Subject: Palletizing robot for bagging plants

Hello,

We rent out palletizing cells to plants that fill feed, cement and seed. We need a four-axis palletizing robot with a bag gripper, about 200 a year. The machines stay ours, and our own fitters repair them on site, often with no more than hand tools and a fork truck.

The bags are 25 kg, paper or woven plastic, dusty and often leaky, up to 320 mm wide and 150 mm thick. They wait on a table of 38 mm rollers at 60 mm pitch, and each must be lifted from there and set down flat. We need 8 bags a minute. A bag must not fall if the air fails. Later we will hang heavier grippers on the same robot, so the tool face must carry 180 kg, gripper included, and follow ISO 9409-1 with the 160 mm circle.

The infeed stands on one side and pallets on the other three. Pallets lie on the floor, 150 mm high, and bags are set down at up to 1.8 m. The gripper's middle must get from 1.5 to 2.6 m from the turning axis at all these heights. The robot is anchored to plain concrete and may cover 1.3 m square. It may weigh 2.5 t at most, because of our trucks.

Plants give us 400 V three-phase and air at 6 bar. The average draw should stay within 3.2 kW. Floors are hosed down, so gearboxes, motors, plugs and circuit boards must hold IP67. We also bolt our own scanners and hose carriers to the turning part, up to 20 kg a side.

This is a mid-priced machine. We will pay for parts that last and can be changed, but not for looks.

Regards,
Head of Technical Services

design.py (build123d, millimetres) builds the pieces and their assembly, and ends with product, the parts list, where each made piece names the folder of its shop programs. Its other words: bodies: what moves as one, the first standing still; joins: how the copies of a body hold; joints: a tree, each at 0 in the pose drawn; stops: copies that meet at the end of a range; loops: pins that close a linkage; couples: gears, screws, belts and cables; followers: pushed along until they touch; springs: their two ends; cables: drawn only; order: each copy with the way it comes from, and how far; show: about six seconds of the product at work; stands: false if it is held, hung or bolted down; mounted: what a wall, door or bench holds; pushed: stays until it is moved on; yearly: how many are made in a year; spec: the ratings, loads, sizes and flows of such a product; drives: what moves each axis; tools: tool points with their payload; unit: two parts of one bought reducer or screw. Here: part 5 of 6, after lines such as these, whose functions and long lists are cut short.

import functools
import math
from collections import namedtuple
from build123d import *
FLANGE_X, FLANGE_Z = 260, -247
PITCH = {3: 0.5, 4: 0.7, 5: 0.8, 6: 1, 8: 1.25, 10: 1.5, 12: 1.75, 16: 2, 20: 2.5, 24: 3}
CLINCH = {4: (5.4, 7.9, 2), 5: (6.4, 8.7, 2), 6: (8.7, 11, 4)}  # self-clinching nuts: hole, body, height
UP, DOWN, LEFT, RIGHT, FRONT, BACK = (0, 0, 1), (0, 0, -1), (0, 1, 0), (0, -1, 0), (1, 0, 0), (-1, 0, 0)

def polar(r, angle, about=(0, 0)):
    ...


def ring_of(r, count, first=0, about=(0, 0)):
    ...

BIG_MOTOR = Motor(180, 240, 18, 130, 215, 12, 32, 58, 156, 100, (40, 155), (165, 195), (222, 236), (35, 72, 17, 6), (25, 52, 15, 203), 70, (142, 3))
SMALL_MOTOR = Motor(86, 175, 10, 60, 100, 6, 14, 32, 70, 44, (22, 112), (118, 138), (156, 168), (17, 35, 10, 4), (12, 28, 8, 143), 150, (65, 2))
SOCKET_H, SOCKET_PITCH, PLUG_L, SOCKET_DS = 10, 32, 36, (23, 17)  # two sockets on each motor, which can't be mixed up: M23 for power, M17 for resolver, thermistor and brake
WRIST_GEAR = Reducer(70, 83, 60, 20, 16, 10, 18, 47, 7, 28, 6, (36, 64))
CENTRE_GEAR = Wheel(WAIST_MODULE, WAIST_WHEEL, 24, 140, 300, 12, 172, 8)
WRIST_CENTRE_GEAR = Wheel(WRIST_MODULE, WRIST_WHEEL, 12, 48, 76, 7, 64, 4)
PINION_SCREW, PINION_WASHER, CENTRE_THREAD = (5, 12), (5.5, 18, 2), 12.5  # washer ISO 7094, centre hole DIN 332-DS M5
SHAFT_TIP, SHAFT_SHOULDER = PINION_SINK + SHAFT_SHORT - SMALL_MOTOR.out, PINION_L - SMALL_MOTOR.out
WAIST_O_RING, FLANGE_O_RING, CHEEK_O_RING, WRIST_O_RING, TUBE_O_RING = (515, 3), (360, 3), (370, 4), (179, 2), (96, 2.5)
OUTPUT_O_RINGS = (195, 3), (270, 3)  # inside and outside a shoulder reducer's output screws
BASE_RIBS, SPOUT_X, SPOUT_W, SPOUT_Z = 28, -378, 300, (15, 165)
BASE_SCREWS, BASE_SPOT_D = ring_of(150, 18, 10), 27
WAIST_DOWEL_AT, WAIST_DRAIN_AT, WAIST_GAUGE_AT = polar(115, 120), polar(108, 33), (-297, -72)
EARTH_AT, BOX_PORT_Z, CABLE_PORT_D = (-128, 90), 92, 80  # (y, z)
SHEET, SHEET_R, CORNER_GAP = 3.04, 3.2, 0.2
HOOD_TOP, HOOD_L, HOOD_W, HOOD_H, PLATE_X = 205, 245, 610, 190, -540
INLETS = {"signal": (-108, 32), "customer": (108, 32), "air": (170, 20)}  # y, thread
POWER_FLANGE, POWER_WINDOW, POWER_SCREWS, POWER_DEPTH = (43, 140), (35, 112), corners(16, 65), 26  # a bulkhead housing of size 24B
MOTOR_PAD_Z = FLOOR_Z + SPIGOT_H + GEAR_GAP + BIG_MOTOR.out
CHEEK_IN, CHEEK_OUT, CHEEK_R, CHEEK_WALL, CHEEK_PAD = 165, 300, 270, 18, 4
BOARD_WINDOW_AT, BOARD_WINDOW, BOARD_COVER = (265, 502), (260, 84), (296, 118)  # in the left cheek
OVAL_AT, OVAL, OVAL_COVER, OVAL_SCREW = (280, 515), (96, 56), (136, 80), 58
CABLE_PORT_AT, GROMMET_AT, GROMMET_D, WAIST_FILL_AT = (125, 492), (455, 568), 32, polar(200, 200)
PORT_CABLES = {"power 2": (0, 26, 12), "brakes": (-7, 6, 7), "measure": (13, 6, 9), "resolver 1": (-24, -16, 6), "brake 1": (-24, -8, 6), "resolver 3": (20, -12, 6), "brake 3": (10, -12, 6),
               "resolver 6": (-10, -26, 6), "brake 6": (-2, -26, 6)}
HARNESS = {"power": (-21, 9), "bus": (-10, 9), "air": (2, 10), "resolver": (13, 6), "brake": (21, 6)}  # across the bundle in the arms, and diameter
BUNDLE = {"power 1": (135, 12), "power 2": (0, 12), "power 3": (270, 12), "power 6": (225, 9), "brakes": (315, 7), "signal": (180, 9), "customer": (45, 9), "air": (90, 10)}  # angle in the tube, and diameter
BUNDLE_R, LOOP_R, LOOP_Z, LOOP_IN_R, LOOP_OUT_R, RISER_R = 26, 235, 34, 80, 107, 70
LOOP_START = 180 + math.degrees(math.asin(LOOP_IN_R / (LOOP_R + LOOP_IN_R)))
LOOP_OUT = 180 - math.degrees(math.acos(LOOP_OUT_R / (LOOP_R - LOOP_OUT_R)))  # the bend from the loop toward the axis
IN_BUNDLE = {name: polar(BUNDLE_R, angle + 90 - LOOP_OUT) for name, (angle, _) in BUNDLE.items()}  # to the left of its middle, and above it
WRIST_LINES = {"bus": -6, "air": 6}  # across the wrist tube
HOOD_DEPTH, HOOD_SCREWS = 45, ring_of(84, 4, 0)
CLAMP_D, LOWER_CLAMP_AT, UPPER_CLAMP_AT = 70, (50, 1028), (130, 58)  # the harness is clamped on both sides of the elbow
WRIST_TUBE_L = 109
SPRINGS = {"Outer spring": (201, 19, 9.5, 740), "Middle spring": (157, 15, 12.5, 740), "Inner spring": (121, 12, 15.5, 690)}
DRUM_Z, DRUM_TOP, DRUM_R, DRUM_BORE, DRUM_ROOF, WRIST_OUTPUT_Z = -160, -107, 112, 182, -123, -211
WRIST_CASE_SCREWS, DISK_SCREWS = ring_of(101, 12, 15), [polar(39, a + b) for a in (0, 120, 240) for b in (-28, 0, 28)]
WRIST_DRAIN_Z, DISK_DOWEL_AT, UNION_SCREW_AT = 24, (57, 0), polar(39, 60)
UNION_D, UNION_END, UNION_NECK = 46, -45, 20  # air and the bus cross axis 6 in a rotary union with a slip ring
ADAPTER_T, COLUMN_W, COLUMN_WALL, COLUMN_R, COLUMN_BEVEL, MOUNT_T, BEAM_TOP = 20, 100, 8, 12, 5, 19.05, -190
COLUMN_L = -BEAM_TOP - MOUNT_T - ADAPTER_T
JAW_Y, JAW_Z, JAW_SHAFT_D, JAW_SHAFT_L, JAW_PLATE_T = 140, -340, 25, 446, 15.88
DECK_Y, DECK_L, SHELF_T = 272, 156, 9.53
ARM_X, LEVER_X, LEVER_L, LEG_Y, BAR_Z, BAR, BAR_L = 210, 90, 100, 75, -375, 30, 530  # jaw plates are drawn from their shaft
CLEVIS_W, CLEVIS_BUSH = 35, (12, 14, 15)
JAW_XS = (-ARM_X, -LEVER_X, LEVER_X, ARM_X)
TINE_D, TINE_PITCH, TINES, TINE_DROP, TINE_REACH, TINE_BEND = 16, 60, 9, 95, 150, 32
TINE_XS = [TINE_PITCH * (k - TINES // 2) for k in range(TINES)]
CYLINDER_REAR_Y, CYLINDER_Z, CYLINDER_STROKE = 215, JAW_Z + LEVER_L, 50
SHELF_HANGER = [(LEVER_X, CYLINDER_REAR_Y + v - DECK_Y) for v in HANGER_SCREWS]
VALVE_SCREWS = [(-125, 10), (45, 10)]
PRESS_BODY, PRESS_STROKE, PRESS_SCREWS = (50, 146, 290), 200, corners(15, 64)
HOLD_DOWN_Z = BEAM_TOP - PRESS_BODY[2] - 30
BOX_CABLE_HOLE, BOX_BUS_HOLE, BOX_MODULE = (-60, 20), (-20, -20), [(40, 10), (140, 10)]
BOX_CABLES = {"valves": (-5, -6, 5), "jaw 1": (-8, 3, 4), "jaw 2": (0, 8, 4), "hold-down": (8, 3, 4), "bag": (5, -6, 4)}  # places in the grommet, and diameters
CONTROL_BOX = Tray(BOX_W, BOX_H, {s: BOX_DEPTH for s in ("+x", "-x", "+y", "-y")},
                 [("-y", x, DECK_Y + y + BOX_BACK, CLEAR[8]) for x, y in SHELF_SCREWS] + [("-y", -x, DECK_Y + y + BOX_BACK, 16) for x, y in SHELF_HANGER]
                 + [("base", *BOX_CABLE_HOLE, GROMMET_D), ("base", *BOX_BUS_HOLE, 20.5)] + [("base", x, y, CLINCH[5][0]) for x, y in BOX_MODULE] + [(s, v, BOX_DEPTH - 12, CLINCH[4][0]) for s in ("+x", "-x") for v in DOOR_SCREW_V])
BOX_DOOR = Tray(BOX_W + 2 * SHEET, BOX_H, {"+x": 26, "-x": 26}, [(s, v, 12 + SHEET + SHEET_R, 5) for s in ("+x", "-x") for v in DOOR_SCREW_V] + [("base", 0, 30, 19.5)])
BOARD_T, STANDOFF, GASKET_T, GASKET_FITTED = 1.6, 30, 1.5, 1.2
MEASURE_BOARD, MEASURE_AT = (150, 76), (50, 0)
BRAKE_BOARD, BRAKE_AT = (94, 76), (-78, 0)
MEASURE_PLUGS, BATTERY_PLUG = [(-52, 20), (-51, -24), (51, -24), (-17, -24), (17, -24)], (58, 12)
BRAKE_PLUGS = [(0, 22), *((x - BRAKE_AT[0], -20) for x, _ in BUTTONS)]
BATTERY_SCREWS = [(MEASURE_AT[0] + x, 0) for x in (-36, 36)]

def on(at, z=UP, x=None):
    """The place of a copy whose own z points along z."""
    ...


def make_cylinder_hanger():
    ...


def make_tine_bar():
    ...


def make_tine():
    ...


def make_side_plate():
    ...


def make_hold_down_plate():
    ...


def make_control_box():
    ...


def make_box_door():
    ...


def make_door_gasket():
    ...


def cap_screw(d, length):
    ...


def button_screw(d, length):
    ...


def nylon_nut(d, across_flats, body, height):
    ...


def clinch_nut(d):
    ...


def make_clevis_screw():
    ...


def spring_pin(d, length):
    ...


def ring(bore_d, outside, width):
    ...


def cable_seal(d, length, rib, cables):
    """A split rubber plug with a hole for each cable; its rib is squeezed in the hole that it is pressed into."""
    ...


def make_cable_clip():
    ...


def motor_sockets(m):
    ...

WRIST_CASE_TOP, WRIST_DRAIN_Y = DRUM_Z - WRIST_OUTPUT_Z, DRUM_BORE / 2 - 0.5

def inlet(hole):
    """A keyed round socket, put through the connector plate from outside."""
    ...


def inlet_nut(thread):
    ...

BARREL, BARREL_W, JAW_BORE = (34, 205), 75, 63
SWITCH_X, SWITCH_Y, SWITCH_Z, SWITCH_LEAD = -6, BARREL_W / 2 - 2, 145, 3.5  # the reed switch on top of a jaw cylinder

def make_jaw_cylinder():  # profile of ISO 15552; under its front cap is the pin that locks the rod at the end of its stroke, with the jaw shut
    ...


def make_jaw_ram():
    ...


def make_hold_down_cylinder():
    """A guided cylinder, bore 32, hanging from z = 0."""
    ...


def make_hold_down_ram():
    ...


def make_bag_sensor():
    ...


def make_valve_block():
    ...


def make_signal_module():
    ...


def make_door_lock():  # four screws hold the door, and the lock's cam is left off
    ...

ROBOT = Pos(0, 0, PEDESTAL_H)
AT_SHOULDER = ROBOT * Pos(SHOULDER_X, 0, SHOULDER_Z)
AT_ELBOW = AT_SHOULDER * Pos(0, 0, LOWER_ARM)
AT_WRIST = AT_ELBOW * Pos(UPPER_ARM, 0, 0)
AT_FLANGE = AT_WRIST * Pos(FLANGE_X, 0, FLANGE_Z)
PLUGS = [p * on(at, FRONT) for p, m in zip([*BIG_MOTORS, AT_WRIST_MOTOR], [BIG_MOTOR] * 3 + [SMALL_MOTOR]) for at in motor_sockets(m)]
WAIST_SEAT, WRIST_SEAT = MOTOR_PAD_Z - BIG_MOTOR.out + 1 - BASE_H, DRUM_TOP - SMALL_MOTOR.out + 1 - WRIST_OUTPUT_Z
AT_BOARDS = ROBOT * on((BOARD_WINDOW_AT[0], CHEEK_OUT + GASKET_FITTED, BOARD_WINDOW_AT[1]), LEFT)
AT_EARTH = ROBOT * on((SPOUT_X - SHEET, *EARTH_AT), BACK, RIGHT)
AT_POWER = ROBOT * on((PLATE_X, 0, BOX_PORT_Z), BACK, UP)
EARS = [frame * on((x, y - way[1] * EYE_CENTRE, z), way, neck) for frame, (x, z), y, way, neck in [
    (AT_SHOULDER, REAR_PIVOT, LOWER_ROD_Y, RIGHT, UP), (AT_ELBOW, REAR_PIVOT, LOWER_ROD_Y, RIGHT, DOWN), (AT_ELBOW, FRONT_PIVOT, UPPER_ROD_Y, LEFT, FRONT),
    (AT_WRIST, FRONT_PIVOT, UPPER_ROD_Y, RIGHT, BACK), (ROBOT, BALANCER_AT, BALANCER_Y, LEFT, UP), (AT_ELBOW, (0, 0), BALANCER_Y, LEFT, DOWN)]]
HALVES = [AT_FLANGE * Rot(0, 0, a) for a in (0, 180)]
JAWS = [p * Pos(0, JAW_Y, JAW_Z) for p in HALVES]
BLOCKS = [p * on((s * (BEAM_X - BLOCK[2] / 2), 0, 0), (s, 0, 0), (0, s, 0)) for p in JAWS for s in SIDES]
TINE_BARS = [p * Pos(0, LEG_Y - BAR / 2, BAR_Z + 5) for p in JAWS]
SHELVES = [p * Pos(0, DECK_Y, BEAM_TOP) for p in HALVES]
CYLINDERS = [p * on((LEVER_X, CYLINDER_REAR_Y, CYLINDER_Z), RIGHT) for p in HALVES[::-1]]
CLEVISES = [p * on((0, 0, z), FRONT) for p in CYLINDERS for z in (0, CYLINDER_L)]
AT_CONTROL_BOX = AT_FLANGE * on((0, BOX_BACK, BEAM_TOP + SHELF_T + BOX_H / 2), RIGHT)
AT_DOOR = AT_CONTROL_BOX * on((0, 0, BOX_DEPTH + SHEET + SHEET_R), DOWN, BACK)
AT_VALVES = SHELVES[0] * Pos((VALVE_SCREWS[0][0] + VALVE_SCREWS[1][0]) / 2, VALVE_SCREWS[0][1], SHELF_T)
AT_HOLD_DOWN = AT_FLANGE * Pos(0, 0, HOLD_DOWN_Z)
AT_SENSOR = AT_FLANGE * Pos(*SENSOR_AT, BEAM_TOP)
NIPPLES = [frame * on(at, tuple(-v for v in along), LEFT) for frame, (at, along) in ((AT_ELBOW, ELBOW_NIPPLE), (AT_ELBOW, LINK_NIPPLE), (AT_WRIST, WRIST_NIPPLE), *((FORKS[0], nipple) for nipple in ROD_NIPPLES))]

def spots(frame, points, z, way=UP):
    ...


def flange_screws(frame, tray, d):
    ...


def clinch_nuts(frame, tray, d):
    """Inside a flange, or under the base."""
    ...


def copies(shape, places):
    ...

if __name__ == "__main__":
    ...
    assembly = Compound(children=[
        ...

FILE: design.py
        *copies(spring_pin(8, 50), [p * on((x, -25, 0), LEFT) for p in JAWS for x in JAW_XS]),  # Cross pin
        *copies(make_tine_bar(), TINE_BARS),  # Tine bar
        *copies(make_tine(), [p * Pos(x, 0, 0) for p in TINE_BARS for x in TINE_XS]),  # Tine
        *copies(spring_pin(6, 28), [p * on((x, -14, 0), LEFT) for p in TINE_BARS for x in TINE_XS]),  # Tine pin
        *copies(make_side_plate(), [p * on((0, -BAR / 2 - SHEET, 50), LEFT, BACK) for p in TINE_BARS]),  # Side plate
        *copies(button_screw(8, 50), [p * on((x, -BAR / 2 - SHEET, 0), RIGHT) for p in TINE_BARS for x in JAW_XS]),  # Tine bar screw
        *copies(make_cylinder_hanger(), [p * on((LEVER_X - JAW_PLATE_T / 2, CYLINDER_REAR_Y, CYLINDER_Z), FRONT, LEFT) for p in HALVES]),  # Cylinder hanger
        *copies(cap_screw(8, 25), [q for p in SHELVES for q in spots(p, SHELF_HANGER, SHELF_T)]),  # Hanger screw with thread lock
        *copies(make_jaw_cylinder(), CYLINDERS),  # Jaw cylinder
        *copies(make_jaw_ram(), CYLINDERS),  # Jaw cylinder rod
        *copies(make_cable_clip(), [p * on((SWITCH_X, SWITCH_Y, SWITCH_Z - 30), LEFT) for p in CYLINDERS]),  # Cable clip
        *copies(ring(*CLEVIS_BUSH), [p * Pos(0, 0, -CLEVIS_BUSH[2] / 2) for p in CLEVISES]),  # Clevis bush
        *copies(make_clevis_screw(), [p * on((0, 0, -CLEVIS_W / 2), DOWN) for p in CLEVISES]),  # Clevis screw
        *copies(nylon_nut(10, 16, 8.4, 11.4), [p * Pos(0, 0, CLEVIS_W / 2) for p in CLEVISES]),  # Clevis nut
        AT_FLANGE * Pos(0, 0, BEAM_TOP) * make_hold_down_cylinder(),  # Hold-down cylinder-1
        AT_FLANGE * Pos(0, 0, BEAM_TOP) * make_hold_down_ram(),  # Hold-down rod-1
        *copies(cap_screw(8, 35), spots(AT_FLANGE, PRESS_SCREWS, BEAM_TOP + MOUNT_T)),  # Hold-down cylinder screw
        AT_HOLD_DOWN * make_hold_down_plate(),  # Hold-down plate-1
        *copies(button_screw(8, 16), spots(AT_HOLD_DOWN, [(0, -25), (0, 25)], 0, DOWN)),  # Hold-down plate screw with thread lock
        AT_SENSOR * make_bag_sensor(),  # Bag sensor-1
        AT_SENSOR * Pos(0, 0, MOUNT_T) * inlet_nut(18),  # Bag sensor nut-1
        AT_VALVES * make_valve_block(),  # Valve block-1
        *copies(cap_screw(6, 45), spots(SHELVES[0], VALVE_SCREWS, SHELF_T + 30)),  # Valve block screw
        AT_CONTROL_BOX * make_control_box(),  # Control box-1
        AT_CONTROL_BOX * on((*BOX_CABLE_HOLE, 0), DOWN) * cable_seal(GROMMET_D, 10, 1.3, BOX_CABLES.values()),  # Grommet-1
        AT_CONTROL_BOX * on((*BOX_BUS_HOLE, 0), DOWN) * inlet(20),  # Bus socket-1
        AT_CONTROL_BOX * Pos(*BOX_BUS_HOLE, SHEET) * inlet_nut(20),  # Bus socket nut-1
        *copies(clinch_nut(4), clinch_nuts(AT_CONTROL_BOX, CONTROL_BOX, 4) + spots(AT_POWER, POWER_SCREWS, -SHEET, DOWN)),  # Clinch nut M4
        *copies(clinch_nut(5), clinch_nuts(AT_CONTROL_BOX, CONTROL_BOX, 5)),  # Clinch nut M5
        AT_CONTROL_BOX * Pos((BOX_MODULE[0][0] + BOX_MODULE[1][0]) / 2, BOX_MODULE[0][1], SHEET) * make_signal_module(),  # Signal module-1
        *copies(cap_screw(5, 12), spots(AT_CONTROL_BOX, BOX_MODULE, SHEET + 6)),  # Signal module screw
        AT_DOOR * make_box_door(),  # Box door-1
        AT_DOOR * Pos(0, 0, SHEET) * make_door_gasket(),  # Door gasket-1
        *copies(button_screw(4, 10), flange_screws(AT_DOOR, BOX_DOOR, 4)),  # Door screw
        AT_DOOR * on((0, 30, 0), DOWN) * make_door_lock(),  # Door lock-1
        AT_DOOR * Pos(0, 30, SHEET) * inlet_nut(19),  # Door lock nut-1
    ])


# ================================================================ product
WHITE, BLACK, GREY, STEEL = "white paint", "black paint", "#b4b4b4 paint", "steel"
IRON, S355, ALLOY, AL, AL_SHEET = "ductile iron", "structural steel S355", "alloy steel 42CrMo4", "aluminium 6061-T6", "aluminium 5052-H32"


def n(piece, *numbers):
    """Copies of a piece: one number, or first and last."""
    return [f"{piece}-{k}" for k in range(numbers[0], numbers[-1] + 1)]


def made(material, finish, *names):
    return {name: {"folder": name.lower().replace(" ", "_").replace("-", "_"), "material": material, "finish": finish} for name in names}


def bought(name, finish, grams, threads=None, material="steel"):
    return {"bought": name, "finish": finish, "material": material, "grams": grams, **({"threads": threads} if threads else {})}


def tapped(d, points, z0, z1, pitch=None):
    return [{"male": False, "d": d, "pitch": pitch or PITCH[d], "from": [x, y, z0], "to": [x, y, z1]} for x, y in points]


def stud(d, z0, z1, pitch=None):
    return [{"male": True, "d": d, "pitch": pitch or PITCH[d], "from": [0, 0, z0], "to": [0, 0, z1]}]


def bearing(piece, name, inner, outer):
    return {f"{piece} inner ring": bought(name, STEEL, inner), f"{piece} outer ring": bought(name, STEEL, outer)}


def motor_parts(piece, name, grams, m, threads=(), shaft=None):
    threads = [*threads, *({"male": True, "d": d, "pitch": 1, "from": [x, y, z], "to": [x + 10, y, z]} for d, (x, y, z) in zip(SOCKET_DS, motor_sockets(m)))]
    parts = zip(("housing", "stator", "rotor", "brake", "resolver", "front bearing", "rear bearing"), (WHITE, "copper", STEEL, "blackened steel", "brass", STEEL, STEEL), grams)
    return {f"{piece} {part}": bought(name, finish, g, {"housing": threads, "rotor": shaft}.get(part)) for part, finish, g in parts}


def reducer_parts(piece, name, grams, output=None, sun=None, case=None):
    parts = zip(("reducer case", "reducer carrier", "reducer input", "cycloid disc", "crankshaft", "main bearing", "oil seal"), (WHITE, WHITE, STEEL, "blackened steel", STEEL, "chrome", "black rubber"), grams, (case, output, sun, None, None, None, None))
    return {f"{piece} {part}": bought(name, finish, g, threads) for part, finish, g, threads in parts}


def motor_case(piece, k):
    return [f"{piece} {part}-{k}" for part in ("housing", "stator", "brake", "resolver", "front bearing", "rear bearing")]


def reducer_case(piece, k):
    return [f"{piece} reducer case-{k}", *n(f"{piece} main bearing", 2 * k - 1, 2 * k), f"{piece} oil seal-{k}"]


def reducer_output(piece, k):
    return [f"{piece} reducer carrier-{k}", *n(f"{piece} cycloid disc", 2 * k - 1, 2 * k), *n(f"{piece} crankshaft", 3 * k - 2, 3 * k)]


def whole_motor(piece, k):
    return motor_case(piece, k) + [f"{piece} rotor-{k}"]


def whole_reducer(piece, k):
    return reducer_case(piece, k) + reducer_output(piece, k) + [f"{piece} reducer input-{k}"]


def motor_plugs(k):
    return [f"Motor plug-{k}", f"Feedback plug-{k}"]


def rings(piece, k):
    return [f"{piece} inner ring-{k}", f"{piece} outer ring-{k}"]


def eye_rings(k):
    """Inner and outer; eyes 5 and 6 are the balancer's."""
    return rings("Eye bearing", k) if k < 5 else rings("Balancer bearing", k - 4)


def eye(k):
    return [f"Rod eye-{k}", eye_rings(k)[1], f"Eye cap-{k}"]


def eye_seat(k):
    return [*EYE_PINS[k - 1:k], eye_rings(k)[0], f"Eye locknut-{k}"]


def jaw(k):
    return [*(f"{p}-{k}" for p in ("Jaw shaft", "Jaw strut", "Jaw lever", "Tine bar", "Side plate")), *(c for p in ("Jaw swing arm", "Jaw collar", "Jaw bearing inner ring") for c in n(p, 2 * k - 1, 2 * k)),
            *(c for p in ("Cross pin", "Tine bar screw") for c in n(p, 4 * k - 3, 4 * k)), *(c for p in ("Tine", "Tine pin") for c in n(p, TINES * (k - 1) + 1, TINES * k)), f"Clevis bush-{2 * k}"]


def point(frame, x=0, y=0, z=0):
    return [round(v, 3) for v in (frame * Pos(x, y, z)).position]


def way(frame, direction=UP):
    return [round(v, 5) for v in (frame * Pos(*direction)).position - frame.position]


def hinge(name, parent, child, frame, axis=LEFT, **more):
    return {"name": name, "type": "hinge", "on": parent, "moves": child, "at": point(frame), "axis": axis, **more}


def put(names, comes_from=None, travel=60):
    return {"put": [names] if isinstance(names, str) else names, **({"from": comes_from, "travel": travel} if comes_from else {})}


def led_in(names, *moves):
    """Put in round a corner: the moves lead from its place outward."""
    return {"put": [names] if isinstance(names, str) else names, "path": list(moves)}


def group(name, *steps):
    return {"group": name, "steps": list(steps)}


def eye_bearings(*numbers):
    return [put(eye_rings(k), way(EARS[k - 1]), 50) for k in numbers]


def eye_covers(*numbers):
    return [put(f"{piece}-{k}", way(EARS[k - 1]), travel) for k in numbers for piece, travel in (("Eye locknut", 24), ("Eye cap", 12))]


def hub_parts(k, direction):
    return [put(f"Shoulder ring-{k}", direction), put(rings("Pivot bearing", k), direction), put(f"Pivot seal-{k}", direction, 20), put(f"Pivot spacer-{k}", direction, 20)]


def nipple(k):
    return put(f"Grease nipple-{k}", way(NIPPLES[k - 1]), 20)


def stretched_over(names):
    return {"put": names, "in_place": "opened"}


def shoulder_steps(k, out):
    inward = [-v for v in out]
    return [group(f"reducer {k}", put(whole_reducer("Shoulder", k)), stretched_over(n("Cheek O-ring", 2 * k - 1, 2 * k)), put(f"Motor flange O-ring-{k}", out, 10),
                  put([f"Inner output O-ring-{k}", f"Outer output O-ring-{k}"], inward, 20)),
            group(f"motor {k + 1}", put(whole_motor("Motor", k + 1)), put(f"Motor O-ring-{k + 1}", inward, 70)),
            put(f"Output dowel-{k + 1}", out, 200), put(f"@reducer {k}", out, 200), put(n("Shoulder output screw", 12 * k - 11, 12 * k), out, 200), put(f"Motor flange-{k}", out), put(n("Motor flange screw", 20 * k - 19, 20 * k), out),
            put(n("Oil plug", 3 * k - 2, 3 * k), out, 20), put(f"@motor {k + 1}", out, 80), put(n("Motor screw", 4 * k + 1, 4 * k + 4), out, 300), put(f"Motor hood-{k}", out, 20), put(n("Motor hood screw", 4 * k - 3, 4 * k), out),
            put(motor_plugs(k + 1), DOWN, 30)]


def jaw_steps(k):
    out, side_way = way(JAWS[k - 1], LEFT), way(JAWS[k - 1], FRONT)
    back = [-v for v in side_way]
    steps = [group(f"block {b}", put(f"Bearing block-{b}"), put(rings("Jaw bearing", b), way(BLOCKS[b - 1]), 20)) for b in (2 * k - 1, 2 * k)]
    steps.append(group(f"tines {k}", put(f"Tine bar-{k}"), put(n("Tine", TINES * (k - 1) + 1, TINES * k), DOWN, 35), put(n("Tine pin", TINES * (k - 1) + 1, TINES * k), out, 35)))
    steps.append(group(f"jaw {k}", put(f"Jaw shaft-{k}"), put(f"Jaw strut-{k}", side_way, 150), put(f"Jaw lever-{k}", back, 150), put(f"Clevis bush-{2 * k}", back, 20), put(f"@block {2 * k - 1}", side_way, 100), put(f"@block {2 * k}", back, 100),
                       put(f"Jaw collar-{2 * k - 1}", side_way), put(f"Jaw collar-{2 * k}", back), put(f"Jaw swing arm-{2 * k - 1}", side_way, 30), put(f"Jaw swing arm-{2 * k}", back, 30),
                       put(n("Cross pin", 4 * k - 3, 4 * k), [-v for v in out], 70), put(f"@tines {k}", [-v for v in out], 30), put(f"Side plate-{k}", [-v for v in out], 40), put(n("Tine bar screw", 4 * k - 3, 4 * k), [-v for v in out])))
    return steps


SCREWS = {"Base washer": "ISO7089 M24", "Base bolt": "ISO4017 M24x70", "Waist output screw": "ISO4762 M16x60", "Connector box screw": "ISO4762 M8x16", "Connector plate screw": "ISO7380 M6x12",
          "Box lid screw": "ISO7380 M6x12", "Earth screw": "ISO4762 M8x16", **{f"Clinch nut M{d}": f"CLINCH M{d}" for d in CLINCH}, "Shelf washer": "ISO7089 M8",
          "Centre gear screw": "ISO4762 M8x25", "Waist ring screw": "ISO4762 M16x70", "Cable tube screw": "ISO4762 M6x16", "Lower bracket screw": "ISO4762 M16x110", "Upper bracket screw": "ISO4762 M16x40",
          "Motor screw": "ISO4762 M12x35", "Motor lid screw": "ISO4762 M5x12", "Motor hood screw": "ISO4762 M5x55", "Shoulder output screw": "ISO4762 M16x150", "Motor flange screw": "ISO4762 M12x45",
          "Cover screw": "ISO7380 M5x12", "Board screw": "ISO7380 M3x8", "Wrist motor screw": "ISO4762 M6x20", "Wrist gear screw": "ISO4762 M4x12", "Wrist case screw": "ISO4762 M8x35",
          "Turning disk screw": "ISO4762 M10x35", "Adapter dowel": "ISO2338 12x30", "Adapter screw": "ISO4762 M12x40", "End plate screw": "ISO4762 M8x25", "Shelf screw": "ISO4762 M8x65", "Shelf nut": "ISO7040 M8",
          "Bearing block screw": "ISO4762 M8x80", "Tine bar screw": "ISO7380 M8x50", "Hanger screw with thread lock": "ISO4762 M8x25", "Clevis nut": "ISO7040 M10",
          "Hold-down cylinder screw": "ISO4762 M8x35", "Hold-down plate screw with thread lock": "ISO7380 M8x16", "Valve block screw": "ISO4762 M6x45", "Signal module screw": "ISO4762 M5x12", "Door screw": "ISO7380 M4x10",
          "Locating pin": "ISO2338 16x50", "Swinging stop pin": "ISO2338 20x90", "Output dowel": "ISO2338 12x30", "Turning disk dowel": "ISO2338 8x20", "Power socket screw": "ISO4762 M4x12",
          "Button guard screw": "ISO7380 M4x10", "Rotary union screw": "ISO4762 M5x10", "Beam screw": "ISO4762 M8x80", "Beam washer": "ISO7089 M8", "Beam nut": "ISO7040 M8",
          "Pinion screw with thread lock": "ISO7380 M5x12", "Tab screw": "ISO4762 M8x20", "Jack screw": "ISO4026 M12x40", "Jack nut": "ISO4032 M12", "Locking bolt": "ISO4017 M20x60", "Jaw bearing inner ring": "BEARING 6005", "Jaw bearing outer ring": "BEARING 6005"}
PAINTED_OVER = ("Motor flange screw", "Waist ring screw", "Motor screw", "Motor hood screw", "Motor lid screw", "Wrist case screw", "Wrist motor screw", "Upper bracket screw", "Cover screw", "Connector plate screw", "Box lid screw", "Tab screw")
O_RINGS = {"Waist O-ring": WAIST_O_RING, "Cable tube O-ring": TUBE_O_RING, "Motor O-ring": BIG_MOTOR.seal, "Cheek O-ring": CHEEK_O_RING, "Motor flange O-ring": FLANGE_O_RING, "Wrist O-ring": WRIST_O_RING,
           "Wrist motor O-ring": SMALL_MOTOR.seal, "Inner output O-ring": OUTPUT_O_RINGS[0], "Outer output O-ring": OUTPUT_O_RINGS[1]}
AXIS = [(0, 0)]
EYE_PINS = [*n("Eye pin", 1, 4), "Balancer pin-1"]
JAW_CYLINDER = "pneumatic cylinder, bore 63, stroke 50, 6 bar, with adjustable end cushions, end lock, extended rod, clevises and reed switch"
UNION = "rotary union for one air line, 10 bar, with a slip ring of six ways, 24 V 2 A and fieldbus"
PRESS_CYLINDER = "guided pneumatic cylinder, bore 32, stroke 200, 6 bar, with reed switches"


# ================================================================ cables and hoses
def spot(frame, x=0, y=0, z=0):
    return (frame * Pos(x, y, z)).position


def leg(body, frame, *points):
    return [(body, spot(frame, *p)) for p in points]


def cable(d, finish, *legs):
    """A cable along straight runs, with bends of at least three diameters' radius; a point that has a direction of its own lies on a curve."""
    way_points = [p for part in legs for p in part]
    at = [p[1] for p in way_points]
    runs = [(b - a).normalized() for a, b in zip(at, at[1:])]
    through = [(way_points[0][0], at[0], runs[0])]
    for (body, corner, *heading), before, after in zip(way_points[1:], runs, runs[1:]):
        back = max(3.3 * d * math.tan(math.radians(before.get_angle(after)) / 2), d)
        through += [(body, corner, *heading)] if heading else [(body, corner - before * back, before), (body, corner + after * back, after)]
    through.append((way_points[-1][0], at[-1], runs[-1]))
    return {"d": d, "finish": finish, "through": [[body, [round(v, 1) for v in p], [round(v, 3) for v in run]] for body, p, run in through]}


def bundle_line():
    """The middle of the bundle in the base, as x, y, z, heading and climb: into the loop, round it and down to the floor, in to the axis, and up."""
    entry, turn = polar(LOOP_R + LOOP_IN_R, LOOP_START), 450 - LOOP_START
    line = [(*polar(LOOP_IN_R, a, entry), BOX_PORT_Z, a - 90, 0) for a in (90, LOOP_START / 2 - 45)]
    line += [(*polar(LOOP_R, a), LOOP_Z + (BOX_PORT_Z - LOOP_Z) * (k < 2), a + 90, 0) for k in range(7) for a in [LOOP_START + turn * k / 6]]
    line += [(*polar(LOOP_OUT_R, a, (0, LOOP_R - LOOP_OUT_R)), LOOP_Z, a + 90, 0) for a in (90 + LOOP_OUT * k / 3 for k in (1, 2, 3))]
    return line + [(*polar(RISER_R - run, LOOP_OUT), LOOP_Z + RISER_R - drop, LOOP_OUT + 180, climb) for climb in (45, 90) for drop, run in [polar(RISER_R, climb)]]


def from_inlet(name, socket_y=None):
    """From a socket of the connector plate, or from its place on the power socket, round the loop in the base and up the cable tube."""
    left, above = IN_BUNDLE[name]
    if socket_y is None:
        start = [(PLATE_X + 22, INLETS[name][0], BOX_PORT_Z), (PLATE_X + 62, INLETS[name][0], BOX_PORT_Z), (SPOUT_X - 46, left, BOX_PORT_Z + above)]
    else:
        start = [(PLATE_X + POWER_DEPTH, socket_y, BOX_PORT_Z + 0.4 * above), (PLATE_X + 50, socket_y, BOX_PORT_Z + 0.4 * above), (SPOUT_X - 30, left, BOX_PORT_Z + above)]
    turns = [(Pos(x, y, z) * Rot(0, 0, heading) * Rot(0, -climb, 0)) for x, y, z, heading, climb in bundle_line()]
    loop = [("ground", spot(ROBOT * p, 0, left, above), spot(p, 1) - spot(p)) for p in turns]
    return leg("ground", ROBOT, *start) + loop + [("frame", spot(ROBOT, *polar(BUNDLE_R, BUNDLE[name][0]), MOTOR_PAD_Z - 15), Vector(UP))]


def out_of_tube(name, z):
    return leg("frame", ROBOT, (*polar(BUNDLE_R, BUNDLE[name][0]), z))


def to_plug(k, body="frame", side=0, run=45):
    return leg(body, PLUGS[k], (0, side, PLUG_L + run), (0, side, PLUG_L))


def at_board(board_at, plug, y, lean, to_x):
    """From a plug on a board to the lane y in the left cheek, and up through a service loop, which lets the cover stand 200 off with all plugs in."""
    x, z = BOARD_WINDOW_AT[0] + board_at[0] + plug[0], BOARD_WINDOW_AT[1] + plug[1]
    aside = [(x + lean, y, z)] * (plug[1] > 0)  # the upper row's plugs are too near the loop for a slanted run
    return leg("frame", ROBOT, (x, CHEEK_OUT + GASKET_FITTED - STANDOFF - BOARD_T, z), (x, y, z), *aside, (x + lean, y, SERVICE_LOOP_Z), (to_x, y, SERVICE_LOOP_Z))


def board_to_port(name, board_at, plug, y, lean=0):
    """On to the inside of the port seal."""
    return at_board(board_at, plug, y, lean, PORT_X + PORT_CABLES[name][0])


def frame_run(*points):
    return leg("frame", ROBOT, *points)


def through_port(name, *lanes):
    """Straight through the left cheek's port seal, from one y to another."""
    x, z, _ = PORT_CABLES[name]
    return frame_run(*((CABLE_PORT_AT[0] + x, y, CABLE_PORT_AT[1] + z) for y in lanes))


def up_the_arm(name):
    """Through the shoulder's hub, inside both arms and over the wrist pivot, with a slack loop in the elbow's fork and a wave in the upper arm."""
    lane = HARNESS[name][0]
    y, (x0, z0), (x1, z1) = HARNESS_Y + lane, LOWER_CLAMP_AT, UPPER_CLAMP_AT
    return (leg("frame", AT_SHOULDER, (-270, y, -215), (-255, y, -120))
            + leg("lower arm", AT_SHOULDER, (0, y, 0), (90, y, 260), (x0, lane, 800), (x0, lane, z0 + 44), (-45, lane, 1125), (-25, lane, 1188))
            + leg("upper arm", AT_ELBOW, (100, lane, -115), (x1, lane, -50), (x1, lane, z1 + 92), (400, lane, 175), (620, lane, 85), (800, lane, 160), (960, lane, 35), (1130, lane, 70), (1250, lane, 45))
            + leg("wrist", AT_WRIST, (-20, lane, 100), (70, lane, 90)))


def down_the_wrist(name):
    """Through the clamp of the wrist tube to the rotary union's stator."""
    y = WRIST_LINES[name]
    return leg("wrist", AT_WRIST, (170, y - 2, 70), (FLANGE_X, y, -10), (FLANGE_X, y, DRUM_TOP - WRIST_TUBE_L + UNION_NECK))


def from_union(name):
    """From the union's rotor, out through a window of the column."""
    y, z = WRIST_LINES[name], -ADAPTER_T - COLUMN_L / 2
    return leg("tool", AT_FLANGE, (0, y, UNION_END), (0, y, z), (0, math.copysign(80, y), z))


def from_module(name, row):
    """From the signal module, out through the grommet of the control box."""
    x, z, _ = BOX_CABLES[name]
    gx, gz = BOX_CABLE_HOLE[0] + x, BOX_CABLE_HOLE[1] - z
    return leg("tool", AT_CONTROL_BOX, (48, BOX_MODULE[0][1] + row, 36), (10, BOX_MODULE[0][1] + row, 36), (gx, gz, 40), (gx, gz, -24))


def to_switch(k):
    """Down onto a jaw cylinder, and through its clip to the reed switch."""
    return leg(f"cylinder {k}", CYLINDERS[k - 1], *((SWITCH_X, SWITCH_Y + y, SWITCH_Z - z) for y, z in ((44, 64), (SWITCH_LEAD, 64), (SWITCH_LEAD, 0))))


def hose(valve, port, x, y, z, *rest):
    """From a port on top of a valve, down between the shelf and the mount plate."""
    start = (-48 + 32 * valve, (-26, 4)[port], 84)
    return cable(6, "#b4b4b4 plastic", leg("tool", AT_VALVES, start, (*start[:2], 108 + 10 * port)), leg("tool", AT_FLANGE, (x, y, -76 + 10 * port), (x, y, z)), *rest)


def to_port(k, x, y, z):
    """Under a jaw cylinder, and up into one of its caps."""
    return leg(f"cylinder {k}", AT_FLANGE, (x, y, z), (x, y, CYLINDER_Z - BARREL_W / 2))


HARNESS_Y, SERVICE_LOOP_Z = 84, 584
SHEATH, AIR = "#d8d8d8 rubber", "#b4b4b4 plastic"
PORT_X = CABLE_PORT_AT[0]
GX, GZ = GROMMET_AT
OX, OZ = OVAL_AT
# Supply rails, all from the controller's cabinet, whose stop circuit cuts the drives and the brake supply (two channels, PL d):
#   400 V three-phase from four servo drives, each through a module of its own in the power socket; the fourth core is earth.
#     Axes 1 to 3: 1.4 N m/A, so 21 A rated and 55 A for a second (4 x 4 mm2); at 4010 rpm, which is 130 degrees a second, the winding induces 340 V.
#     Axis 6: 1.1 N m/A, so 4.1 A and 12 A (4 x 1.5 mm2); 330 V at 4950 rpm.
#   24 V 3.5 A for the brakes, through the power socket's fifth module to the brake release board: 1 A to each big brake, 0.5 A to the wrist's.
#   24 V 0.2 A and an RS-485 pair through the signal socket to the measurement board, which excites and reads the four resolvers and watches the motors' thermistors;
#     with the mains off it sleeps between short readings, and its 7.2 V battery keeps the turn counts for half a year.
#   24 V 1 A and the fieldbus through the customer socket, the slip ring and the bus socket to the signal module, which drives the valves and reads the reed switches and the bag sensor.
#   The cabinet fuses each rail: 25 A slow for each big drive, 6 A for the wrist's, 4 A for the brakes, 1 A for the measurement board and 2 A for the gripper.
#   Earth goes from the power socket to a screw of its own on the base, and with each motor's fourth core to its housing; the gripper has only 24 V, from a safety transformer.
#   Air at 6 bar from the inlet through the rotary union to the valve block, and from there two hoses to each cylinder.
#     Flow controls in the valves' exhausts set the speed of each stroke.
#     The valves stay as they are without current, and without air the end locks keep the jaws shut.
CABLES = [
    # motor power, axes 1, 2, 3 and 6
    cable(12, SHEATH, from_inlet("power 1", 4), [(*out_of_tube("power 1", 479)[0], Vector(UP)), ("frame", spot(PLUGS[0], z=PLUG_L + 3), Vector(way(PLUGS[0], DOWN)))], leg("frame", PLUGS[0], (0, 0, PLUG_L))),
    cable(12, SHEATH, from_inlet("power 2", 16), out_of_tube("power 2", 512), through_port("power 2", 70, 228), frame_run((PORT_X + 60, 228, 560), (GX - 5, 228, GZ), (GX - 5, 345, GZ)), to_plug(2, run=70)),
    cable(12, SHEATH, from_inlet("power 3", -21), out_of_tube("power 3", 500), frame_run((PORT_X, -90, 500), (PORT_X, -208, 500), (OX + 5, -208, OZ), (OX + 5, -340, OZ)), to_plug(4, run=110)),
    cable(9, SHEATH, from_inlet("power 6", -34), out_of_tube("power 6", 493), up_the_arm("power"), to_plug(6, "wrist", run=30)),
    # supplies of the two boards
    cable(7, SHEATH, from_inlet("brakes", -4), out_of_tube("brakes", 496), through_port("brakes", 40, 206), board_to_port("brakes", BRAKE_AT, BRAKE_PLUGS[0], 206, 60)[::-1]),
    cable(9, SHEATH, from_inlet("signal"), out_of_tube("signal", 540), frame_run((90, -10, 535)), through_port("measure", 30, 237), board_to_port("measure", MEASURE_AT, MEASURE_PLUGS[0], 237, 60)[::-1]),
    # resolvers and brakes, axes 1, 2, 3 and 6
    *(cable(6, SHEATH, board_to_port(name, at, plugs[1], y, 20 * (s > 0)), through_port(name, y, 70), frame_run((30, 20, 494 + 4 * s)), to_plug(1, side=3.5 * s, run=22))
      for name, at, plugs, y, s in (("resolver 1", MEASURE_AT, MEASURE_PLUGS, 221, -1), ("brake 1", BRAKE_AT, BRAKE_PLUGS, 211, 1))),
    *(cable(6, SHEATH, at_board(at, plugs[2], y, -70 * (s > 0), GX - 60), frame_run((GX + 5, y, GZ + 4 * s), (GX + 5, 365, GZ + 4 * s)), to_plug(3, side=3.5 * s, run=110))
      for at, plugs, y, s in ((MEASURE_AT, MEASURE_PLUGS, 201, 1), (BRAKE_AT, BRAKE_PLUGS, 211, -1))),
    *(cable(6, SHEATH, board_to_port(name, at, plugs[3], y), through_port(name, y, -228 + 5 * s), frame_run((OX - 5, -228 + 5 * s, OZ + 4 * s), (OX - 5, -340, OZ + 4 * s)), to_plug(5, side=-3.5 * s, run=110))
      for name, at, plugs, y, s in (("resolver 3", MEASURE_AT, MEASURE_PLUGS, 201, 1), ("brake 3", BRAKE_AT, BRAKE_PLUGS, 249, -1))),
    *(cable(6, SHEATH, board_to_port(f"{name} 6", at, plugs[4], y), through_port(f"{name} 6", y, HARNESS_Y + HARNESS[name][0]), up_the_arm(name), to_plug(7, "wrist", 3.5 * s, 30))
      for name, at, plugs, y, s in (("resolver", MEASURE_AT, MEASURE_PLUGS, 243, 1), ("brake", BRAKE_AT, BRAKE_PLUGS, 217, -1))),
    cable(2.5, "red rubber", leg("frame", AT_BOARDS, *((MEASURE_AT[0] + x, -BATTERY_PLUG[1], z) for x, z in ((28, -10), (BATTERY_PLUG[0], -10), (BATTERY_PLUG[0], -STANDOFF))))),
    # gripper: bus, air, valves, switches and sensor
    cable(9, SHEATH, from_inlet("customer"), out_of_tube("customer", 483), up_the_arm("bus"), down_the_wrist("bus")),
    cable(10, AIR, from_inlet("air"), out_of_tube("air", 483), up_the_arm("air"), down_the_wrist("air")),
    cable(9, SHEATH, from_union("bus"), leg("tool", AT_CONTROL_BOX, (*BOX_BUS_HOLE, -66), (*BOX_BUS_HOLE, -31))),
    cable(5, SHEATH, leg("tool", AT_CONTROL_BOX, (*BOX_BUS_HOLE, 22), (*BOX_BUS_HOLE, 42), (48, -14, 42))),
    cable(10, AIR, from_union("air"), leg("tool", AT_VALVES, (70, -125, 15), (70, -68, 15))),
    cable(5, SHEATH, from_module("valves", 24), leg("tool", AT_FLANGE, (-110, -120, -140), (-130, 120, -140)), leg("tool", AT_VALVES, (-135, -70, 24), (-135, -20, 18), (-95, -20, 18))),
    cable(4, SHEATH, from_module("jaw 1", 0), leg("tool", AT_FLANGE, (-84, -140, -120)), to_switch(1)),
    cable(4, SHEATH, from_module("jaw 2", -8), leg("tool", AT_FLANGE, (-50, -140, -75), (75, -120, -75), (80, 60, -140), (84, 134, -140)), to_switch(2)),
    cable(4, SHEATH, from_module("hold-down", 8), leg("tool", AT_FLANGE, (18, -150, -64), (18, -125, -250), (18, -PRESS_BODY[1] / 2, -250))),
    cable(4, SHEATH, from_module("bag", 16), leg("tool", AT_FLANGE, (-62, -120, -60)), leg("tool", AT_SENSOR, (0, 0, 72), (0, 0, 44))),
    hose(0, 0, -66, 170, -305, to_port(1, -66, -24, -305)),
    hose(0, 1, -74, 180, -317, to_port(1, -70, -167, -317)),
    *(hose(1, port, x, 150, -296 + 34 * port, leg("tool", AT_FLANGE, (x, PRESS_BODY[1] / 2, -296 + 34 * port))) for port, x in ((0, -14), (1, -4))),
    hose(2, 0, 10, 167, -305, to_port(2, 66, 167, -305)),
    hose(2, 1, 44, 150, -305, to_port(2, 66, 24, -305)),

    # earth
    cable(5, "#9acd32 rubber", leg("ground", ROBOT, *((PLATE_X + x, -50, BOX_PORT_Z - 13) for x in (POWER_DEPTH, 70))), leg("ground", AT_EARTH, (62, -14, 40), (62, 0, 3.6), (24, 0, 3.6))),
]


product = {
    "name": "Four-axis palletizing robot with bag gripper",
    "yearly": 200,
    "pieces": {
        **made(S355, BLACK, "Pedestal foot", "Lower leg", "Upper leg", "Pedestal deck", "Pedestal post", "Pedestal seat"),
        **made(IRON, WHITE, "Base", "Frame", "Motor flange", "Lower arm", "Parallel arm", "Parallel rod", "Upper arm", "Triangular link", "Wrist housing"),
        **made(S355, WHITE, "Lower bracket", "Upper bracket", "Lower levelling rod", "Upper levelling rod", "Balancer lid", "Balancer can", "Balancer gland", "Swinging stop", "Calibration tab"),
        **made("steel DC01", WHITE, "Connector box", "Connector plate", "Box lid"),
        **made(AL_SHEET, WHITE, "Board cover", "Oval cover", "Motor lid"),
        **made("cast steel", WHITE, "Rod eye"),
        **made("aluminium A356", WHITE, "Motor hood"),
        **made(AL, WHITE, "Eye cap", "Pivot cap", "Button guard"),
        **made(ALLOY, "blackened steel", "Eye pin", "Rod pin", "Wrist shaft", "Stop pin", "Pivot spacer", "Elbow sleeve", "Link sleeve", "Wrist sleeve", "Waist stop pin", "Balancer pin", "Shoulder ring", "Hub shoulder ring", "Cone washer"),
        **made(ALLOY, WHITE, "Elbow shaft", "Turning disk"),
        **made("case-hardening steel 16MnCr5", STEEL, "Centre gear", "Waist pinion", "Wrist gear", "Wrist pinion"),
        **made(S355, "chrome", "Piston rod"),
        **made(S355, "blackened steel", "Balancer piston"),
        **made("spring steel", "blackened steel", *SPRINGS),
        **made(AL, "aluminium", "Cable tube", "Wrist tube"),
        **made("rubber NBR", "black rubber", "Cover gasket"),
        **made("foam", "black rubber", "Door gasket"),
        **made("FR4", "green", "Measurement board", "Brake release board"),
        **made("phosphor bronze", "bronze", "Piston guide band"),
        **made(S355, GREY, "Adapter flange", "Adapter column", "Mount plate"),
        **made(AL, "aluminium", "End plate", "Gripper shelf", "Bearing block", "Jaw collar", "Jaw swing arm", "Jaw strut", "Jaw lever", "Tine bar", "Cylinder hanger"),
        **made("aluminium 6063-T6", "aluminium", "Gripper beam"),
        **made(AL_SHEET, GREY, "Side plate", "Hold-down plate", "Control box", "Box door"),
        **made("stainless steel 304", "stainless steel", "Tine", "Jaw shaft"),
        **{piece: {"bought": name, **({"finish": WHITE} if piece in PAINTED_OVER else {})} for piece, name in SCREWS.items()},
        **{piece: {"bought": f"ORING {d}x{cord}", "material": "rubber NBR"} for piece, (d, cord) in O_RINGS.items()},
        **motor_parts("Motor", "AC servo motor 400 V, 4500 rpm, 30 N m at 21 A, 12.5 kW in intermittent duty, with resolver, thermistor and 24 V brake 45 N m", (6000, 9500, 7500, 3200, 150, 290, 130), BIG_MOTOR, tapped(5, HOOD_SCREWS, BIG_MOTOR.length, BIG_MOTOR.length - 14)),
        **motor_parts("Wrist motor", "AC servo motor 400 V, 5500 rpm, 4.5 N m at 4.1 A, 2.3 kW in intermittent duty, with resolver, thermistor and 24 V brake 6 N m", (1100, 1500, 1000, 500, 60, 40, 20), SMALL_MOTOR,
                      shaft=tapped(PINION_SCREW[0], AXIS, SHAFT_TIP, SHAFT_TIP + CENTRE_THREAD)),
        **reducer_parts("Waist", "hollow cycloidal reducer of size RV-500C, 37:1, 4900 N m, with main bearings", (82000, 48000, 4500, 8500, 2300, 5000, 200),
                        tapped(16, BASE_SCREWS, 0, 32) + tapped(16, [WAIST_DRAIN_AT], 0, 18), tapped(8, ring_of(CENTRE_GEAR.circle / 2, 6), WAIST_SEAT, WAIST_SEAT - 16)),
        **reducer_parts("Shoulder", "cycloidal reducer of size RV-700N, 185:1, 7000 N m, with main bearings", (27000, 40000, 400, 7500, 2600, 4200, 150)),
        **reducer_parts("Wrist", "hollow cycloidal reducer of size RV-50C, 33:1, 490 N m, with main bearings", (4300, 4600, 350, 1450, 190, 480, 30),
                        tapped(10, DISK_SCREWS, 0, WRIST_GEAR.flange), tapped(4, ring_of(WRIST_CENTRE_GEAR.circle / 2, 6), WRIST_SEAT, WRIST_SEAT - 5),
                        [{"male": False, "d": 8, "pitch": PITCH[8], "from": [0, WRIST_DRAIN_Y, WRIST_DRAIN_Z], "to": [0, WRIST_GEAR.bore - 2, WRIST_DRAIN_Z]}]),
        **bearing("Hub bearing", "sealed ball bearing 6022-2RS C3, 110 x 170 x 28", 700, 1250),
        **bearing("Pivot bearing", "tapered roller bearing 33210, 50 x 90 x 32", 400, 460),
        **bearing("Rod bearing", "cylindrical roller bearing NUP 2210 C3, 50 x 90 x 23", 240, 350),
        **bearing("Eye bearing", "sealed ball bearing 62208-2RS C3, 40 x 80 x 23", 170, 280),
        **bearing("Balancer bearing", "sealed spherical roller bearing BS2-2208-2RS, 40 x 80 x 28", 230, 340),
        "Pivot seal": bought("shaft seal 62 x 90 x 10", "black rubber", 40, material="rubber NBR"),
        "Rod seal": bought("shaft seal 62 x 80 x 10", "black rubber", 28, material="rubber NBR"),
        "Wrist tube seal": bought("shaft seal 32 x 42 x 7", "black rubber", 6, material="rubber NBR"),
        "Cable tube seal": bought("shaft seal 100 x 120 x 12", "black rubber", 55, material="rubber NBR"),
        "Pivot locknut": bought("locknut KM10, M50 x 1.5, set with thread lock", STEEL, 140, tapped(50, AXIS, 0, 11, 1.5)),
        "Eye locknut": bought("locknut KM8, M40 x 1.5, set with thread lock", STEEL, 85, tapped(40, AXIS, 0, 9, 1.5)),
        "Guide bush": bought("self-lubricating flanged bronze bush 70 x 76 x 41", "bronze", 270, material="bronze"),
        "Rod wiper": bought("rod wiper 70 x 80 x 7", "black rubber", 10, material="rubber NBR"),
        "Diamond pin": bought("diamond dowel pin 16 m6 x 50, hardened and ground", STEEL, 65),
        "Locking sleeve": bought("steel spacer sleeve 21 x 30 x 20", "zinc steel", 57),
        "Grease nipple": bought("grease nipple DIN 71412 A, M6", "zinc steel", 3, stud(6, 0, -5.5)),
        "Rotary union stator": bought(UNION, "aluminium", 120, material="aluminium"),
        "Rotary union rotor": bought(UNION, "aluminium", 260, material="aluminium"),
        "Adapter washer": bought("hardened wedge-lock washer pair M12, 13 x 19.5 x 2", "zinc steel", 3),
        "Pinion washer": bought("large washer ISO 7094 M5, 5.5 x 18 x 2", "zinc steel", 4),
        "Clevis bush": bought("PTFE-lined plain bush 12 x 14 x 15", "bronze", 5, material="bronze"),
        "Clevis screw": bought("shoulder screw 12 x 35, M10", "blackened steel", 55, stud(10, -CLEVIS_W, -CLEVIS_W - 16)),
        "Cross pin": bought("spring pin ISO 8752 8 x 50", "stainless steel", 12, material="stainless steel"),
        "Tine pin": bought("spring pin ISO 8752 6 x 28", "stainless steel", 4, material="stainless steel"),
        "Tab pin": bought("spring pin ISO 8752 6 x 20", "stainless steel", 3, material="stainless steel"),
        "Buffer": bought("polyurethane buffer 44 x 40 with M10 stud", "#e8e4d8 plastic", 90, stud(10, 0, -14), "rubber"),
        "Stop buffer": bought("polyurethane tube 50 x 66 x 62, 90 Shore A", "#e8e4d8 plastic", 110, material="rubber"),
        "Oil plug": bought("oil plug with sealing ring, M16", WHITE, 30, stud(16, 0, -12)),
        "Wrist drain plug": bought("oil plug with sealing ring, M8", WHITE, 5, stud(8, 0, -7)),
        "Grommet": bought("split cable seal 32 for five cables", "black rubber", 11, material="rubber EPDM"),
        "Box cable seal": bought("split cable grommet and clamp 80 for eight cables", "black rubber", 90, material="rubber EPDM"),
        "Cable tube clamp": bought("split cable grommet and clamp 88 for eight cables", "black rubber", 160, material="rubber EPDM"),
        "Wrist tube clamp": bought("split cable grommet and clamp 28 for two cables", "black rubber", 8, material="rubber EPDM"),
        "Port grommet": bought("open cable grommet 80 x 76", "black rubber", 14, material="rubber EPDM"),
        "Port seal": bought("split cable seal 80 for nine cables", "black rubber", 90, material="rubber EPDM"),
        "Motor cable seal": bought("split cable seal 32 for three cables", "black rubber", 11, material="rubber EPDM"),
        "Harness clamp": bought("split cable grommet and clamp 70 for five cables", "black rubber", 100, material="rubber EPDM"),
        "Cable clip": bought("self-adhesive cable clip 4", "black plastic", 1, material="PA6"),
        "Earth terminal": bought("earth ring terminal M8, 6 mm2", "tin", 5, material="copper"),
        "Power socket": bought("keyed modular power socket of size 24B, IP67: four modules of 3 poles, 690 V 40 A, one of 6 poles, 24 V 16 A, and earth", "zinc steel", 480, material="aluminium"),
        "Bus socket": bought("keyed bus socket M20, 6 poles, IP67", "nickel", 50, stud(20, 0, -22, 1.5), "brass"),
        "Signal socket": bought("keyed signal socket M32, 19 poles", "zinc steel", 150, stud(32, 0, -22, 1.5)),
        "Air inlet": bought("bulkhead air coupling M20", "brass", 60, stud(20, 0, -22, 1.5), "brass"),
        "Bus socket nut": bought("thin nut M20 x 1.5", "brass", 15, tapped(20, AXIS, 0, 6, 1.5), "brass"),
        "Signal socket nut": bought("thin nut M32 x 1.5", "zinc steel", 24, tapped(32, AXIS, 0, 6, 1.5)),
        "Air inlet nut": bought("thin nut M20 x 1.5", "brass", 15, tapped(20, AXIS, 0, 6, 1.5), "brass"),
        "Motor plug": bought("keyed power plug M23, 6 poles, 630 V 30 A, with cable clamp", WHITE, 70, tapped(SOCKET_DS[0], AXIS, 0, 11, 1), "zinc"),
        "Feedback plug": bought("keyed signal plug M17, 12 poles, 60 V 3.6 A, with a clamp for two cables", WHITE, 45, tapped(SOCKET_DS[1], AXIS, 0, 11, 1), "zinc"),
        "Brake release button": bought("sealed push button 7 mm, 24 V 3 A, with solder pins", "black plastic", 6, stud(7, 0, 8, 0.75), "PA6"),
        "Button nut": bought("thin nut M7 x 0.75", "nickel", 1, tapped(7, AXIS, 0, 2.5, 0.75), "brass"),
        "Board spacer": bought("hexagon spacer M3 x 30", "brass", 5, tapped(3, AXIS, 0, 9) + tapped(3, AXIS, STANDOFF, STANDOFF - 9), "brass"),
        "Battery pack": bought("lithium backup pack 7.2 V 2.4 Ah with protection and brass inserts", "blue plastic", 50, tapped(3, [(x - MEASURE_AT[0], y) for x, y in BATTERY_SCREWS], 0, 6), "ABS"),
        "Jaw cylinder": bought(JAW_CYLINDER, "aluminium", 1900, material="aluminium"),
        "Jaw cylinder rod": bought(JAW_CYLINDER, "chrome", 800),
        "Hold-down cylinder": bought(PRESS_CYLINDER, "aluminium", 3200, tapped(8, PRESS_SCREWS, 0, -18), "aluminium"),
        "Hold-down rod": bought(PRESS_CYLINDER, "chrome", 2100, tapped(8, [(0, -25), (0, 25)], HOLD_DOWN_Z - BEAM_TOP + SHEET, HOLD_DOWN_Z - BEAM_TOP + SHEET + 16)),
        "Bag sensor": bought("photoelectric sensor M18 with background suppression, 24 V, range 800", "zinc steel", 60, stud(18, 0, 44, 1), "brass"),
        "Bag sensor nut": bought("thin nut M18 x 1", "zinc steel", 10, tapped(18, AXIS, 0, 6, 1), "brass"),
        "Valve block": bought("valve manifold 24 V, three bistable 5/2 valves with lockable flow controls in both exhausts, a regulator and a quick coupling with non-return valve", "#8c8c8c plastic", 1500, material="aluminium"),
        "Signal module": bought("fieldbus I/O controller 24 V with valve drivers, IP67", "dark grey plastic", 250, material="PC"),
        "Door lock": bought("quarter-turn lock 19", "chrome", 40, stud(19, 0, -16, 1), "zinc"),
        "Door lock nut": bought("thin nut M19 x 1", "zinc steel", 10, tapped(19, AXIS, 0, 6, 1)),
    },
    "bodies": {
        "ground": ["Base-1"],
        "swinging stop": ["Swinging stop-1"],
        "frame": ["Frame-1", *reducer_case("Waist", 1), *reducer_case("Shoulder", 1), *reducer_case("Shoulder", 2), *(c for k in (1, 2, 3) for c in motor_case("Motor", k)), *n("Waist ring screw", 1, 24), "Cable tube-1",
                  *n("Cable tube screw", 1, 4), "Cable tube clamp-1", "Button guard-1", *n("Button guard screw", 1, 2), *n("Stop pin", 1, 2), "Waist stop pin-1", "Stop buffer-1", *n("Lower bracket", 1, 2), *n("Lower bracket screw", 1, 4), *n("Upper bracket", 1, 2), *n("Upper bracket screw", 1, 2), *n("Motor screw", 1, 12),
                  "Motor lid-1", *n("Motor lid screw", 1, 4), *n("Motor hood", 1, 2), *n("Motor hood screw", 1, 8), *n("Motor flange", 1, 2), *n("Motor flange screw", 1, 40), *n("Oil plug", 1, 7), "Cover gasket-1",
                  "Board cover-1", *n("Cover screw", 1, 12), *n("Board spacer", 1, 8), *n("Board screw", 1, 18), "Measurement board-1", "Brake release board-1", "Battery pack-1", *n("Brake release button", 1, 4),
                  *n("Button nut", 1, 4), *n("Motor plug", 1, 3), *n("Feedback plug", 1, 3), "Oval cover-1", *n("Motor cable seal", 1, 2), "Port seal-1", "Port grommet-1", *eye_seat(1), *eye_seat(5),
                  "Waist O-ring-1", "Cable tube O-ring-1", *n("Motor O-ring", 1, 3), *n("Cheek O-ring", 1, 4), *n("Motor flange O-ring", 1, 2)],
        "centre gear": ["Waist reducer input-1", "Centre gear-1", *n("Centre gear screw", 1, 6)],
        "rotor 1": ["Motor rotor-1", "Waist pinion-1"],
        "rotor 2": ["Motor rotor-2", "Shoulder reducer input-1"],
        "rotor 3": ["Motor rotor-3", "Shoulder reducer input-2"],
        "lower arm": ["Lower arm-1", *reducer_output("Shoulder", 1), *n("Shoulder output screw", 1, 12), "Hub shoulder ring-1", "Hub bearing outer ring-1", *n("Buffer", 1, 2), "Elbow shaft-1", *n("Pivot bearing inner ring", 1, 2),
                      *n("Pivot bearing inner ring", 5, 6), *n("Pivot spacer", 1, 2), *n("Pivot spacer", 5, 6), "Elbow sleeve-1", "Link sleeve-1", "Pivot locknut-3", *eye_seat(6), "Harness clamp-1",
                      "Buffer-5", "Locking bolt-1", "Locking sleeve-1", "Output dowel-2", "Inner output O-ring-1", "Outer output O-ring-1"],
        "parallel arm": ["Parallel arm-1", *reducer_output("Shoulder", 2), *n("Shoulder output screw", 13, 24), "Hub bearing inner ring-1", *n("Buffer", 3, 4), "Rod pin-1", "Rod bearing inner ring-1",
                         *n("Pivot spacer", 7, 8), "Pivot locknut-1", "Locking bolt-2", "Locking sleeve-2", "Output dowel-3", "Inner output O-ring-2", "Outer output O-ring-2"],
        "parallel rod": ["Parallel rod-1", *n("Shoulder ring", 7, 8), *n("Rod bearing outer ring", 1, 2), *n("Rod seal", 1, 2), *n("Pivot seal", 6, 7), *n("Grease nipple", 4, 5)],
        "upper arm": ["Upper arm-1", *n("Shoulder ring", 1, 2), *n("Cone washer", 1, 2), *n("Pivot bearing outer ring", 1, 2), *n("Pivot seal", 1, 2), "Rod pin-2", "Rod bearing inner ring-2", *n("Pivot spacer", 9, 10), "Pivot locknut-2", "Wrist shaft-1",
                      *n("Pivot bearing inner ring", 3, 4), *n("Pivot spacer", 3, 4), "Wrist sleeve-1", "Pivot locknut-4", *n("Pivot cap", 2, 3), "Harness clamp-2", "Grease nipple-1"],
        "link": ["Triangular link-1", *n("Shoulder ring", 5, 6), *n("Pivot bearing outer ring", 5, 6), "Pivot seal-5", "Pivot cap-1", *eye_seat(2), *eye_seat(3), "Grease nipple-2"],
        "lower rod": ["Lower levelling rod-1", *eye(1), *eye(2)],
        "upper rod": ["Upper levelling rod-1", *eye(3), *eye(4)],
        "piston": ["Piston rod-1", "Balancer piston-1", "Piston guide band-1", "Eye locknut-7", *eye(5)],
        "balancer": ["Balancer can-1", "Balancer lid-1", "Balancer gland-1", "Guide bush-1", "Rod wiper-1", *n("Jack screw", 1, 2), *n("Jack nut", 1, 2), *eye(6), *(f"{name}-1" for name in SPRINGS)],
        "wrist": ["Wrist housing-1", *n("Shoulder ring", 3, 4), *n("Pivot bearing outer ring", 3, 4), *n("Pivot seal", 3, 4), *eye_seat(4), "Wrist tube-1", *motor_case("Wrist motor", 1), *n("Wrist motor screw", 1, 4), *reducer_case("Wrist", 1),
                  *n("Wrist case screw", 1, 12), *motor_plugs(4), "Calibration tab-1", *n("Tab pin", 1, 2), "Tab screw-1", "Wrist O-ring-1", "Wrist motor O-ring-1", *n("Oil plug", 8, 9), "Wrist drain plug-1", "Grease nipple-3", "Wrist tube clamp-1", "Rotary union stator-1"],
        "wrist gear": ["Wrist reducer input-1", "Wrist gear-1", *n("Wrist gear screw", 1, 6)],
        "rotor 6": ["Wrist motor rotor-1", "Wrist pinion-1", "Pinion washer-1", "Pinion screw with thread lock-1"],
        "tool": ["Turning disk-1", *reducer_output("Wrist", 1), "Wrist tube seal-1", *n("Turning disk screw", 1, 9), "Adapter flange-1", "Adapter dowel-1", *n("Adapter washer", 1, 4), *n("Adapter screw", 1, 4), "Adapter column-1", "Mount plate-1", *n("Gripper beam", 1, 2),
                 *n("End plate", 1, 2), *n("End plate screw", 1, 4), *n("Gripper shelf", 1, 2), *n("Shelf washer", 1, 8), *n("Shelf screw", 1, 8), *n("Shelf nut", 1, 8), *n("Bearing block", 1, 4), *n("Bearing block screw", 1, 8),
                 *n("Jaw bearing outer ring", 1, 4), *n("Cylinder hanger", 1, 2), *n("Hanger screw with thread lock", 1, 4), "Clevis bush-1", "Clevis bush-3", "Hold-down cylinder-1", *n("Hold-down cylinder screw", 1, 4), "Valve block-1",
                 *n("Valve block screw", 1, 2), *n("Clinch nut M6", 5, 6), "Control box-1", "Grommet-1", *n("Clinch nut M4", 1, 4), *n("Clinch nut M5", 1, 2),
                 "Signal module-1", *n("Signal module screw", 1, 2), "Box door-1", *n("Door screw", 1, 4), "Door lock-1", "Door lock nut-1", "Door gasket-1", "Bus socket-1", "Bus socket nut-1",
                 "Turning disk dowel-1", "Rotary union rotor-1", "Rotary union screw-1", *(c for part in ("screw", "washer", "nut") for c in n(f"Beam {part}", 1, 4)), "Bag sensor-1", "Bag sensor nut-1"],
